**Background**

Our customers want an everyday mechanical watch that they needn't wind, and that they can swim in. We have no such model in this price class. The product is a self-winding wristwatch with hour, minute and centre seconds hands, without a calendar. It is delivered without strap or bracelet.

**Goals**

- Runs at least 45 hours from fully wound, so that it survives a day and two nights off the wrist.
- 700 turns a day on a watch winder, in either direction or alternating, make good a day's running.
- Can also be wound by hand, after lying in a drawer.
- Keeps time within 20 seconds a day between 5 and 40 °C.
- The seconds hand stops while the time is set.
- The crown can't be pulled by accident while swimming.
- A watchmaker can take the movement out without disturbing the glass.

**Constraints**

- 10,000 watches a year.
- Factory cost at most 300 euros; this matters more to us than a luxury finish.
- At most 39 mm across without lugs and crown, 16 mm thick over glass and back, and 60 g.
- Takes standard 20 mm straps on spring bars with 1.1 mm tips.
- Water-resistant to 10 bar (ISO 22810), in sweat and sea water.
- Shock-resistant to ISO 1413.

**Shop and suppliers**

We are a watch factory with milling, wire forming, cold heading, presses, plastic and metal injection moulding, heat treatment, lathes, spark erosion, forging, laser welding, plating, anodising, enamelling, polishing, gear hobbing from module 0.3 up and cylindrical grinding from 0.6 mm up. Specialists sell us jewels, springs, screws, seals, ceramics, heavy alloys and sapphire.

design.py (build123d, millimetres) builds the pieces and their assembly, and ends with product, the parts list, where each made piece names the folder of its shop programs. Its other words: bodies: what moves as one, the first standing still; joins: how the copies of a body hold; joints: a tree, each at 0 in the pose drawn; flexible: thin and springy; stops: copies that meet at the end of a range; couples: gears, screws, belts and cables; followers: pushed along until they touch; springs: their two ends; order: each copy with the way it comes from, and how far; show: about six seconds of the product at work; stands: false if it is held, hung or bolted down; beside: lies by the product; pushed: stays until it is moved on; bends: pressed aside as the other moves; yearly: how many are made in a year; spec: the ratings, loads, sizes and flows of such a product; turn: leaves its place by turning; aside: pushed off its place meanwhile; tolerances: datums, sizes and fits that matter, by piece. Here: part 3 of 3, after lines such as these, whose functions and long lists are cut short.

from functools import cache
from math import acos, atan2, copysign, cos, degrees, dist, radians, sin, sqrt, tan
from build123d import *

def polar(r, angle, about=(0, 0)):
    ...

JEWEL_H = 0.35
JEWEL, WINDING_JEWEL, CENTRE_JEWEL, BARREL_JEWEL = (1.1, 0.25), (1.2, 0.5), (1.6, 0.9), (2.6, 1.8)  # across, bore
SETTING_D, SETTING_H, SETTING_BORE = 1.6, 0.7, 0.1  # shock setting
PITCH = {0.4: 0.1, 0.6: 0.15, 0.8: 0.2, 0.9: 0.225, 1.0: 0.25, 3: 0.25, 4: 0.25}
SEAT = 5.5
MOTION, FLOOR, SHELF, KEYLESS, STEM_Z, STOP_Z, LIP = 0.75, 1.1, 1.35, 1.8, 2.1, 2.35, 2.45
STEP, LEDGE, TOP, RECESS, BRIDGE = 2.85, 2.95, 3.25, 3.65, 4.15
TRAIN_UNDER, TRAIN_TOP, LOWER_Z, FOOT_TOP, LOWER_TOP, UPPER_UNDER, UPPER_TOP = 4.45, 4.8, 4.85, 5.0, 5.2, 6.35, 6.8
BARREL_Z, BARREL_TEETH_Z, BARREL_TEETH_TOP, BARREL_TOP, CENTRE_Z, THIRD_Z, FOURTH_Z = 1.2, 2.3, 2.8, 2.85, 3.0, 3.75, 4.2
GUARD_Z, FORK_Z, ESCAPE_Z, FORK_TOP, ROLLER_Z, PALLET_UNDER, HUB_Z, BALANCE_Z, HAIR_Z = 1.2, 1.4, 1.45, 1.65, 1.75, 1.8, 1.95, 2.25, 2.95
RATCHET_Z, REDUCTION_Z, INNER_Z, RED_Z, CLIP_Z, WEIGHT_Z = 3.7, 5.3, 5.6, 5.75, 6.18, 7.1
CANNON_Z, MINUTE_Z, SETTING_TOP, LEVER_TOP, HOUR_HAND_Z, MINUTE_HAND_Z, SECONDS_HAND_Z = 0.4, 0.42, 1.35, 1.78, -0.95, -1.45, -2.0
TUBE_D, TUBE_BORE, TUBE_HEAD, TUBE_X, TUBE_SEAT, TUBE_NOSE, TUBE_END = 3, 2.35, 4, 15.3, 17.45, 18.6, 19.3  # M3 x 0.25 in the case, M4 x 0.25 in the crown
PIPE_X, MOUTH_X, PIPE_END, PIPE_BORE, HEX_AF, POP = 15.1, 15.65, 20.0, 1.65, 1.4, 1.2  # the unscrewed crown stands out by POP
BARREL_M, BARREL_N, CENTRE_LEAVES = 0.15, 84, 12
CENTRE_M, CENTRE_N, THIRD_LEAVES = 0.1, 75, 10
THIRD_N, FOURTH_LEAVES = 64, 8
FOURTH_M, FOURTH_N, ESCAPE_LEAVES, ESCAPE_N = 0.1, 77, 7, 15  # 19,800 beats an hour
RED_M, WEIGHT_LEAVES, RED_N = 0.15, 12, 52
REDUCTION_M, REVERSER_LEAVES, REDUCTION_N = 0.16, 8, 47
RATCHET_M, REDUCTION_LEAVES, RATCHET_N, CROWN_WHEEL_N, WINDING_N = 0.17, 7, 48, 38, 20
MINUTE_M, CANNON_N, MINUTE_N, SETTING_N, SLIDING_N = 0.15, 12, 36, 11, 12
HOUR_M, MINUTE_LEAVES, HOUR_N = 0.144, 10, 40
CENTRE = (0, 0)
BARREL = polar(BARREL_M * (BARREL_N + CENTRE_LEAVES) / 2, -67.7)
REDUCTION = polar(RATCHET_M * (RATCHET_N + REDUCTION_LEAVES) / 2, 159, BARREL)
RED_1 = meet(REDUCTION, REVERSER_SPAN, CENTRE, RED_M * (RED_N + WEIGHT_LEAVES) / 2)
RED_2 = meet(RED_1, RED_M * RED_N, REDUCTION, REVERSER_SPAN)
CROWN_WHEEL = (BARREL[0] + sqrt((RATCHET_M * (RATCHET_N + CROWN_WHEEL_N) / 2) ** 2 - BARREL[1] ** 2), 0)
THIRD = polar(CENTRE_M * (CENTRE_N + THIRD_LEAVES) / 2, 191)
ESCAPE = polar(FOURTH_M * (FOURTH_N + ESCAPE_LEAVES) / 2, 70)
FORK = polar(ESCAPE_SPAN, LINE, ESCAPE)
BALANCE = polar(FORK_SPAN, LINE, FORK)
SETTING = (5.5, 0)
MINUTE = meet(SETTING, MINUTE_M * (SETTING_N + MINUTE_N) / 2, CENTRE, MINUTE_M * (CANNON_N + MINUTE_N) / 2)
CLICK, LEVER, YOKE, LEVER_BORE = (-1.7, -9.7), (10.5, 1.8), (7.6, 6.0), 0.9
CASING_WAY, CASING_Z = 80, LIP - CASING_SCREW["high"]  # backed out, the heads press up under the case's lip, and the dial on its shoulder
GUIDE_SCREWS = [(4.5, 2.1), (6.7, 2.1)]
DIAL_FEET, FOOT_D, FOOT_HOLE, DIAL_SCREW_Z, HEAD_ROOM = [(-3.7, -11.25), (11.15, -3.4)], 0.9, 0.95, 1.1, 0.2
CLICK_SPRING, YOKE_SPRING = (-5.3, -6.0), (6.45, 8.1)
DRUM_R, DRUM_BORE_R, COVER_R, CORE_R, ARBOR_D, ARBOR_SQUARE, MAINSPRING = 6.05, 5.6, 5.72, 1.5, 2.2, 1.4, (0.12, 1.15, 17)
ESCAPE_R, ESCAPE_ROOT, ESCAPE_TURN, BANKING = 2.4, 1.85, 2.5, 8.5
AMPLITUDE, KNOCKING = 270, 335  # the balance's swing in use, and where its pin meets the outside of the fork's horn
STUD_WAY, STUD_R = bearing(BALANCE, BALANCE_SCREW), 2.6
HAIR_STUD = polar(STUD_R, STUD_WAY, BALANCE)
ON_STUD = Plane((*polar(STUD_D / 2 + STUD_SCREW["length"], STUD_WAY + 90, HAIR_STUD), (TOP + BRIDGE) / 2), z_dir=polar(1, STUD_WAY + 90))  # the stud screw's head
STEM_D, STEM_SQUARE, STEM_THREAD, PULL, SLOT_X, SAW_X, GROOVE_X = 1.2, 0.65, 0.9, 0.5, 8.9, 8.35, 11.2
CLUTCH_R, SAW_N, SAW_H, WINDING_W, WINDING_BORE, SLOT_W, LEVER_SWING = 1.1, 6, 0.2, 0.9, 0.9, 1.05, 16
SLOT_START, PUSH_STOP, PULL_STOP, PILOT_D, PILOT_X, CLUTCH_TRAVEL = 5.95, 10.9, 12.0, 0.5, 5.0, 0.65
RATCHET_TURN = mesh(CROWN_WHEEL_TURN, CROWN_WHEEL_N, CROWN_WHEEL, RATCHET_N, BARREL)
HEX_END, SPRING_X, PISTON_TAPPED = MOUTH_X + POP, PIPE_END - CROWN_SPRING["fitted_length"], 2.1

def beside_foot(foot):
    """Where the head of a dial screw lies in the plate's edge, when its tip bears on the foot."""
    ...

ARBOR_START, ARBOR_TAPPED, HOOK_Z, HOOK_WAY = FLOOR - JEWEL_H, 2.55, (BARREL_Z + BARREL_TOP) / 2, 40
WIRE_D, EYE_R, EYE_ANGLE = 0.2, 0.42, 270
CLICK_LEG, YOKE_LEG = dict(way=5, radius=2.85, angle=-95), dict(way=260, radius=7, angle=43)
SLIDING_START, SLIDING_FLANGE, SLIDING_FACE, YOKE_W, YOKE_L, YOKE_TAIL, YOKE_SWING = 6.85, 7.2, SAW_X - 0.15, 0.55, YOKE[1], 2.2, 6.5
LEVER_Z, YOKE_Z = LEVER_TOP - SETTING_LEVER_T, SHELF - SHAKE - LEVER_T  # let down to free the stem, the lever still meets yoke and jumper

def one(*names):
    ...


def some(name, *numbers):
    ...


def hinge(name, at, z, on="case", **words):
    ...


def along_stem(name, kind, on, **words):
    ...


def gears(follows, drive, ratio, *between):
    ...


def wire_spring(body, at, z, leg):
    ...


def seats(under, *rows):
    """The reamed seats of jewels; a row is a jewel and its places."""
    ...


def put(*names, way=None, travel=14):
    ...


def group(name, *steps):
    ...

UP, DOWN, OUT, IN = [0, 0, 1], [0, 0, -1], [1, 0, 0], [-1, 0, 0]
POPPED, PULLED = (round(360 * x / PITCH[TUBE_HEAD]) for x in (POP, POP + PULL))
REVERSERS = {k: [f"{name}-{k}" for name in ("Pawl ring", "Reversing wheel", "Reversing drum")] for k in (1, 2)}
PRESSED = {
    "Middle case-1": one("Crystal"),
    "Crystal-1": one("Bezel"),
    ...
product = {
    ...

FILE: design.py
    # pivots and wheel seats need 0.003 either way; those too thin to grind scatter more, and must be gauged and paired after hardening
    "tolerances": {
        "Main plate": seats(FLOOR - JEWEL_H, (JEWEL, THIRD, ESCAPE, FORK), (CENTRE_JEWEL, CENTRE, BARREL, BALANCE)),
        "Barrel bridge": seats(RECESS - JEWEL_H, (WINDING_JEWEL, REDUCTION), (CENTRE_JEWEL, CENTRE), (BARREL_JEWEL, BARREL)),
        "Train bridge": seats(TRAIN_UNDER, (JEWEL, CENTRE, THIRD, ESCAPE)),
        "Pallet bridge": seats(PALLET_UNDER, (JEWEL, FORK)),
        "Balance bridge": seats(TOP, ((SETTING_D, SETTING_BORE), BALANCE)),
        "Winding bridge": seats(UPPER_UNDER, (JEWEL, RED_1, RED_2, REDUCTION), (CENTRE_JEWEL, CENTRE)),
        "Lower bridge": seats(0, (JEWEL, RED_1, RED_2), (WINDING_JEWEL, CENTRE)),
        "together": [["Winding bridge", "Lower bridge"], ["Main plate", "Pallet bridge"]],
    },

    "bodies": {
        "case": ["Middle case-1"],
        "weight": one("Weight rim", "Weight plate", "Weight axle", "Weight pinion", "Weight clip") + some("Rivet", 1, 2, 3),
        **{f"reverser {k}": [*REVERSERS[k], *some("Pawl rivet", 2 * k - 1, 2 * k)] for k in (1, 2)},
        **{f"core {k}": [f"Reverser pinion-{k}", f"Inner ratchet-{k}"] for k in (1, 2)},
        "reduction": one("Reduction pinion", "Reduction wheel"),
        "arbor": one("Barrel arbor", "Ratchet wheel", "Wheel screw", "Stud-5"),
        "click": one("Click"),
        "crown wheel": one("Crown wheel"),
        "winding pinion": one("Winding pinion"),
        "stem": one("Stem", "Crown piston"),
        "crown": one("Crown", "Crown pipe", "Crown seal-2"),
        "stop lever": one("Stop lever"),
        "clutch": one("Sliding pinion"),
        "setting lever": one("Setting lever", "Lever screw"),
        "yoke": one("Yoke"),
        "setting wheel": one("Setting wheel"),
        "motion wheel": one("Minute wheel", "Minute pinion"),
        "hours": one("Hour wheel", "Hour pipe", "Hour hand"),
        "minutes": one("Cannon pinion", "Minute hand"),
        "barrel": one("Barrel", "Barrel cover"),
        "centre": one("Centre pinion", "Centre wheel"),
        "third": one("Third pinion", "Third wheel"),
        "seconds": one("Fourth pinion", "Fourth wheel", "Seconds pipe", "Seconds hand"),
        "escape": one("Escape pinion", "Escape wheel"),
        "fork": one("Pallet arbor", "Pallet fork", "Guard", "Guard pin", "Entry stone", "Exit stone"),
        "balance": one("Balance staff", "Balance", "Roller", "Impulse pin") + some("Stud", 1, 2, 3, 4) + some("Timing weight", 1, 2, 3, 4),
    },
    "joins": [
        *[[copy, host, "press"] for host, copies in PRESSED.items() for copy in copies],
        *[[f"Rivet-{k}", part, "stake"] for k in (1, 2, 3) for part in one("Weight rim", "Weight plate")],
        *[[f"Pawl rivet-{n}", part, "stake"] for k in (1, 2) for n in (2 * k - 1, 2 * k) for part in REVERSERS[k][::2]],
        ["Weight axle-1", "Weight plate-1", "stake"], ["Hour pipe-1", "Hour wheel-1", "stake"],
        *[[stone, "Pallet fork-1", "glue"] for stone in one("Entry stone", "Exit stone")],  # shellac
        *[[f"Dial foot-{k}", "Dial-1", "solder"] for k in (1, 2)],
        ["Weight clip-1", "Weight axle-1", "snap"],
        ["Crown pipe-1", "Crown-1", "weld"],  # by laser, with piston and spring inside
        ["Crown piston-1", "Stem-1", "glue"], ["Crown tube-1", "Middle case-1", "glue"],  # thread lock
        ["Back gasket-1", "Middle case-1", "rests"],
    ],
    "joints": [
        hinge("weight", CENTRE, WEIGHT_Z, holds_by="load"),  # gravity and the wrist swing it
        hinge("reverser 1", RED_1, RED_Z), hinge("reverser 2", RED_2, RED_Z),
        hinge("core 1", RED_1, INNER_Z), hinge("core 2", RED_2, INNER_Z),
        hinge("reduction", REDUCTION, REDUCTION_Z),
        hinge("arbor", BARREL, RATCHET_Z),
        hinge("click", CLICK, RATCHET_Z, range=[-1, 9]),
        hinge("crown wheel", CROWN_WHEEL, RATCHET_Z),
        along_stem("winding pinion", "hinge", "case"),
        # pushed in, stem and clutch drive the winding pinion one way; backwards, and while the weight winds, the saw teeth slip
        along_stem("stem", "turn-slide", "winding pinion", range=[0, PULL], holds_by=one("Jumper", "Setting lever"), after={"crown": PULLED}),
        # off its thread the crown springs out, takes the stem along, and turns and slides freely
        along_stem("crown", "screw", "case", pitch=PITCH[TUBE_HEAD], range=[0, PULLED], comes_out=True, holds_by=one("Crown", "Crown tube")),
        along_stem("clutch", "turn-slide", "winding pinion", range=[-CLUTCH_TRAVEL, 0]),
        {"name": "stop lever", "type": "slide", "on": "case", "moves": "stop lever", "at": [*GUIDE_SCREWS[0], SEAT + STOP_Z], "axis": OUT, "range": [-CLUTCH_TRAVEL, 0]},
        hinge("setting lever", LEVER, LEVER_Z, range=[0, LEVER_SWING]),
        hinge("yoke", YOKE, YOKE_Z, range=[-YOKE_SWING, 0]),
        hinge("balance", BALANCE, BALANCE_Z, range=[-KNOCKING, KNOCKING]),
        hinge("fork", FORK, FORK_Z, range=[-BANKING, BANKING]),
        hinge("escape", ESCAPE, ESCAPE_Z),
        hinge("seconds", CENTRE, FOURTH_Z), hinge("third", THIRD, THIRD_Z), hinge("centre", CENTRE, CENTRE_Z), hinge("barrel", BARREL, BARREL_TOP),
        hinge("minutes", CENTRE, 0, on="centre", holds_by=one("Cannon pinion", "Centre pinion")),
        hinge("motion wheel", MINUTE, MINUTE_Z), hinge("hours", CENTRE, 0), hinge("setting wheel", SETTING, MINUTE_Z),
    ],
    "stops": [
        {"joint": "fork", "at": BANKING, "between": ["Pallet fork-1", "Banking pin-1"]},
        {"joint": "fork", "at": -BANKING, "between": ["Pallet fork-1", "Banking pin-2"]},
        {"joint": "crown", "at": 0, "between": one("Crown", "Crown tube")},
        {"joint": "stem.slide", "at": 0, "between": one("Stem", "Main plate")},
        *[{"joint": "setting lever", "at": end, "between": one("Setting lever", "Main plate")} for end in (0, LEVER_SWING)],
    ],
    "couples": [
        gears("reverser 1", "weight", WEIGHT_LEAVES / RED_N, "Reversing wheel-1", "Weight pinion-1"),
        gears("reverser 2", "reverser 1", 1, "Reversing wheel-2", "Reversing wheel-1"),
        # one way only: when the weight turns back these pawls slip and reverser 2 drives core 2, so that the arbor never turns back
        gears("core 1", "reverser 1", -1, "Inner ratchet-1", "Pawl ring-1"),
        gears("reduction", "core 1", REVERSER_LEAVES / REDUCTION_N, "Reduction wheel-1", "Reverser pinion-1"),
        gears("core 2", "reduction", REDUCTION_N / REVERSER_LEAVES, "Reverser pinion-2", "Reduction wheel-1"),
        gears("arbor", "reduction", REDUCTION_LEAVES / RATCHET_N, "Ratchet wheel-1", "Reduction pinion-1"),
        gears("crown wheel", "arbor", RATCHET_N / CROWN_WHEEL_N, "Crown wheel-1", "Ratchet wheel-1"),
        gears("winding pinion", "crown wheel", CROWN_WHEEL_N / WINDING_N, "Winding pinion-1", "Crown wheel-1"),
        # the barrel drives these four, and the escape wheel only paces them
        gears("seconds", "escape", ESCAPE_LEAVES / FOURTH_N, "Fourth wheel-1", "Escape pinion-1"),
        gears("third", "seconds", FOURTH_LEAVES / THIRD_N, "Third wheel-1", "Fourth pinion-1"),
        gears("centre", "third", THIRD_LEAVES / CENTRE_N, "Centre wheel-1", "Third pinion-1"),
        gears("barrel", "centre", CENTRE_LEAVES / BARREL_N, "Barrel-1", "Centre pinion-1"),
        gears("setting lever", "stem.slide", -LEVER_SWING / PULL, "Setting lever-1", "Stem-1"),
        gears("clutch.slide", "yoke", -CLUTCH_TRAVEL / YOKE_SWING, "Sliding pinion-1", "Yoke-1"),
        gears("stop lever", "clutch.slide", -1, "Stop lever-1", "Sliding pinion-1"),
        gears("clutch.turn", "stem.turn", -1, "Sliding pinion-1", "Stem-1"),
        # so the hands are set; in running the centre pinion takes the cannon pinion along, which drives the others
        gears("motion wheel", "setting wheel", SETTING_N / MINUTE_N, "Minute wheel-1", "Setting wheel-1"),
        gears("minutes", "motion wheel", MINUTE_N / CANNON_N, "Cannon pinion-1", "Minute wheel-1"),
        gears("hours", "motion wheel", MINUTE_LEAVES / HOUR_N, "Hour wheel-1", "Minute pinion-1"),
    ],
    "followers": [
        {"joint": "stem.slide", "between": one("Crown piston", "Crown pipe"), "toward": -1},
        {"joint": "click", "between": one("Click", "Ratchet wheel"), "toward": -1},
        {"joint": "yoke", "between": one("Yoke", "Setting lever"), "toward": 1},
        {"joint": "setting wheel", "between": one("Setting wheel", "Sliding pinion"), "pushed": True},
        {"joint": "fork", "between": one("Pallet fork", "Impulse pin"), "pushed": True},  # once unlocked it pushes the pin, and is drawn to its banking
        {"joint": "escape", "between": one("Escape wheel", "Entry stone", "Exit stone"), "toward": -1, "runs_on": 360 / ESCAPE_N},
    ],
    "bends": [one("Jumper", "Setting lever"), one("Stop lever", "Balance"), *[[f"Pawl ring-{k}", f"Inner ratchet-{k}"] for k in (1, 2)]],
    "springs": [
        wire_spring("click", CLICK_SPRING, RECESS, CLICK_LEG),
        wire_spring("yoke", YOKE_SPRING, SHELF - WIRE_D, YOKE_LEG),
        {"copy": "Crown spring-1", "from": ["stem", [SPRING_X, 0, SEAT + STEM_Z]], "to": ["crown", [PIPE_END, 0, SEAT + STEM_Z]]},
        {"copy": "Mainspring-1", "from": ["arbor", [*polar(CORE_R, RATCHET_TURN + HOOK_WAY, BARREL), SEAT + HOOK_Z]],
         "to": ["barrel", [*polar(DRUM_BORE_R, RATCHET_TURN, BARREL), SEAT + HOOK_Z]]},  # this end slips on the wall at full wind
        {"copy": "Hairspring-1", "from": ["case", [*HAIR_STUD, SEAT + TOP]], "to": ["balance", [*polar(0.3, STUD_WAY, BALANCE), SEAT + HAIR_Z]]},
    ],
    "order": [
        group("case", put("Middle case"), put("Crown tube", way=OUT), put("Crown seal", way=OUT), put("Crystal", way=DOWN), put("Bezel", way=DOWN)),
        group("plate", put("Main plate"), put(*PRESSED["Main plate-1"])),
        group("arbor", put("Barrel arbor"), put("Stud-5", way=[*polar(1, RATCHET_TURN + HOOK_WAY), 0])),
        group("barrel", put("Barrel"), put("Mainspring", way=DOWN), put("@arbor", way=DOWN), put("Barrel cover", way=DOWN)),
        group("escape wheel", put("Escape pinion"), put("Escape wheel", way=DOWN)),
        group("fork", put("Pallet arbor"), put("Pallet fork", way=DOWN), put("Guard", way=DOWN), put("Guard pin"), put("Entry stone", "Exit stone")),
        group("balance", put("Balance staff"), put("Roller", way=DOWN), put("Impulse pin"), put("Balance"),
              put(*some("Stud", 1, 2, 3, 4)), put(*some("Timing weight", 1, 2, 3, 4)), put("Hairspring")),
        *[group(name, put(f"{name.title()} pinion"), put(f"{name.title()} wheel")) for name in ("centre", "third", "fourth", "reduction", "minute")],
        *[group(name, put(name), put(*PRESSED[f"{name}-1"]))
          for name in ("Pallet bridge", "Balance bridge", "Barrel bridge", "Train bridge", "Lower bridge", "Winding bridge")],
        group("weight", put("Weight rim"), put("Weight plate"), put(*some("Rivet", 1, 2, 3)), put("Weight axle")),
        group("cock", put("@Balance bridge"), put("@balance", way=DOWN), put("Stud screw", way=[*ON_STUD.z_dir])),
        *[group(f"drum {k}", *map(put, REVERSERS[k]), put(*some("Pawl rivet", 2 * k - 1, 2 * k), way=DOWN)) for k in (1, 2)],
        *[group(f"reverser {k}", put(f"Reverser pinion-{k}"), put(f"Inner ratchet-{k}"), put(f"@drum {k}")) for k in (1, 2)],
        # Bridge screw-7 and -8 go in with Bridge screw-6, with the weight swung aside
        group("module", put("@Winding bridge"), put(*some("Bridge screw", 7, 8)), put("@weight"), put("Weight clip", way=[0, -1, 0], travel=1.5),
              put("@reverser 1", way=DOWN), put("@reverser 2", way=DOWN), put("Weight pinion", way=DOWN),
              put("@reduction", way=DOWN), put("@Lower bridge", way=DOWN), put(*some("Small screw", 5, 6), way=DOWN)),
        group("stem", put("Crown pipe"), *[put(name, way=OUT) for name in ("Crown piston", "Crown spring", "Crown")], put("Crown seal-2", way=IN), put("Stem", way=IN)),
        group("hours", put("Hour wheel"), put("Hour pipe", way=DOWN)), group("seconds", put("Seconds pipe"), put("Seconds hand")),
        group("dial", put("Dial"), put(*some("Dial foot", 1, 2))),
        put("@plate"), put("@barrel"), put("@escape wheel"), put("@fork"), put("@Pallet bridge"), put("Small screw-1"),
        put("Stop lever"), put(*some("Guide screw", 1, 2)), put("@cock"), put("Bridge screw-3"),
        put("@centre"), put("@Barrel bridge"), put(*some("Bridge screw", 1, 2)),
        put("Ratchet wheel"), put("Crown wheel"), put(*some("Wheel screw", 1, 2)), put("Click"), put("Shoulder screw-1"), put("Click spring"), put("Small screw-2"),
        put("@third"), put("@fourth"), put("@Train bridge"), put(*some("Bridge screw", 4, 5)),
        put("Winding pinion", way=DOWN), put("Sliding pinion", way=DOWN), put("Setting lever", way=DOWN), put("Yoke", way=DOWN), put("Shoulder screw-2", way=DOWN),
        put("Yoke spring", "Jumper", way=DOWN), put(*some("Small screw", 3, 4), way=DOWN),
        put("Cannon pinion", way=DOWN), put("Setting wheel", way=DOWN), put("@minute", way=DOWN), put("@hours", way=DOWN), put("@dial", way=DOWN),
        *[put(f"Small screw-{k}", way=[*beside_foot(foot).z_dir]) for k, foot in zip((7, 8), DIAL_FEET)],
        put("Hour hand", way=DOWN), put("Minute hand", way=DOWN), put("@seconds", way=DOWN),
        put(*some("Casing screw", 1, 2)), {**put("@case", way=DOWN), "turn": {"at": [0, 0, SEAT], "axis": UP, "angle": CASING_WAY}},
        {**put("@stem", way=OUT, travel=18), "aside": {"Setting lever-1": [0, 0, -0.3]}},
        put("Lever screw"),  # it is started in the lever beforehand, and only tightened here
        put("@module"), put("Bridge screw-6"), put("Back gasket"), put("Back"),
    ],
    "show": [
        *[{"move": {"weight": 120 * k, "balance": AMPLITUDE * (-1) ** k * (k < 6)}, "seconds": 0.55, "steady": True} for k in range(1, 7)],
        {"move": {"crown": POPPED}, "seconds": 0.8}, {"move": {"crown": PULLED - 120}, "seconds": 0.6},
        {"move": {"crown": PULLED, "stem.turn": 120}, "seconds": 0.7}, {"move": {"crown": 0}, "seconds": 1},
    ],
    "spec": {"grams": 54, "work": [{"drive": "stem.slide", "by": "finger", "out": "clutch.slide", "travel": PULL, "newtons": 0.3}]},
    "stands": False,
    "beside": ["Back-1"],
}
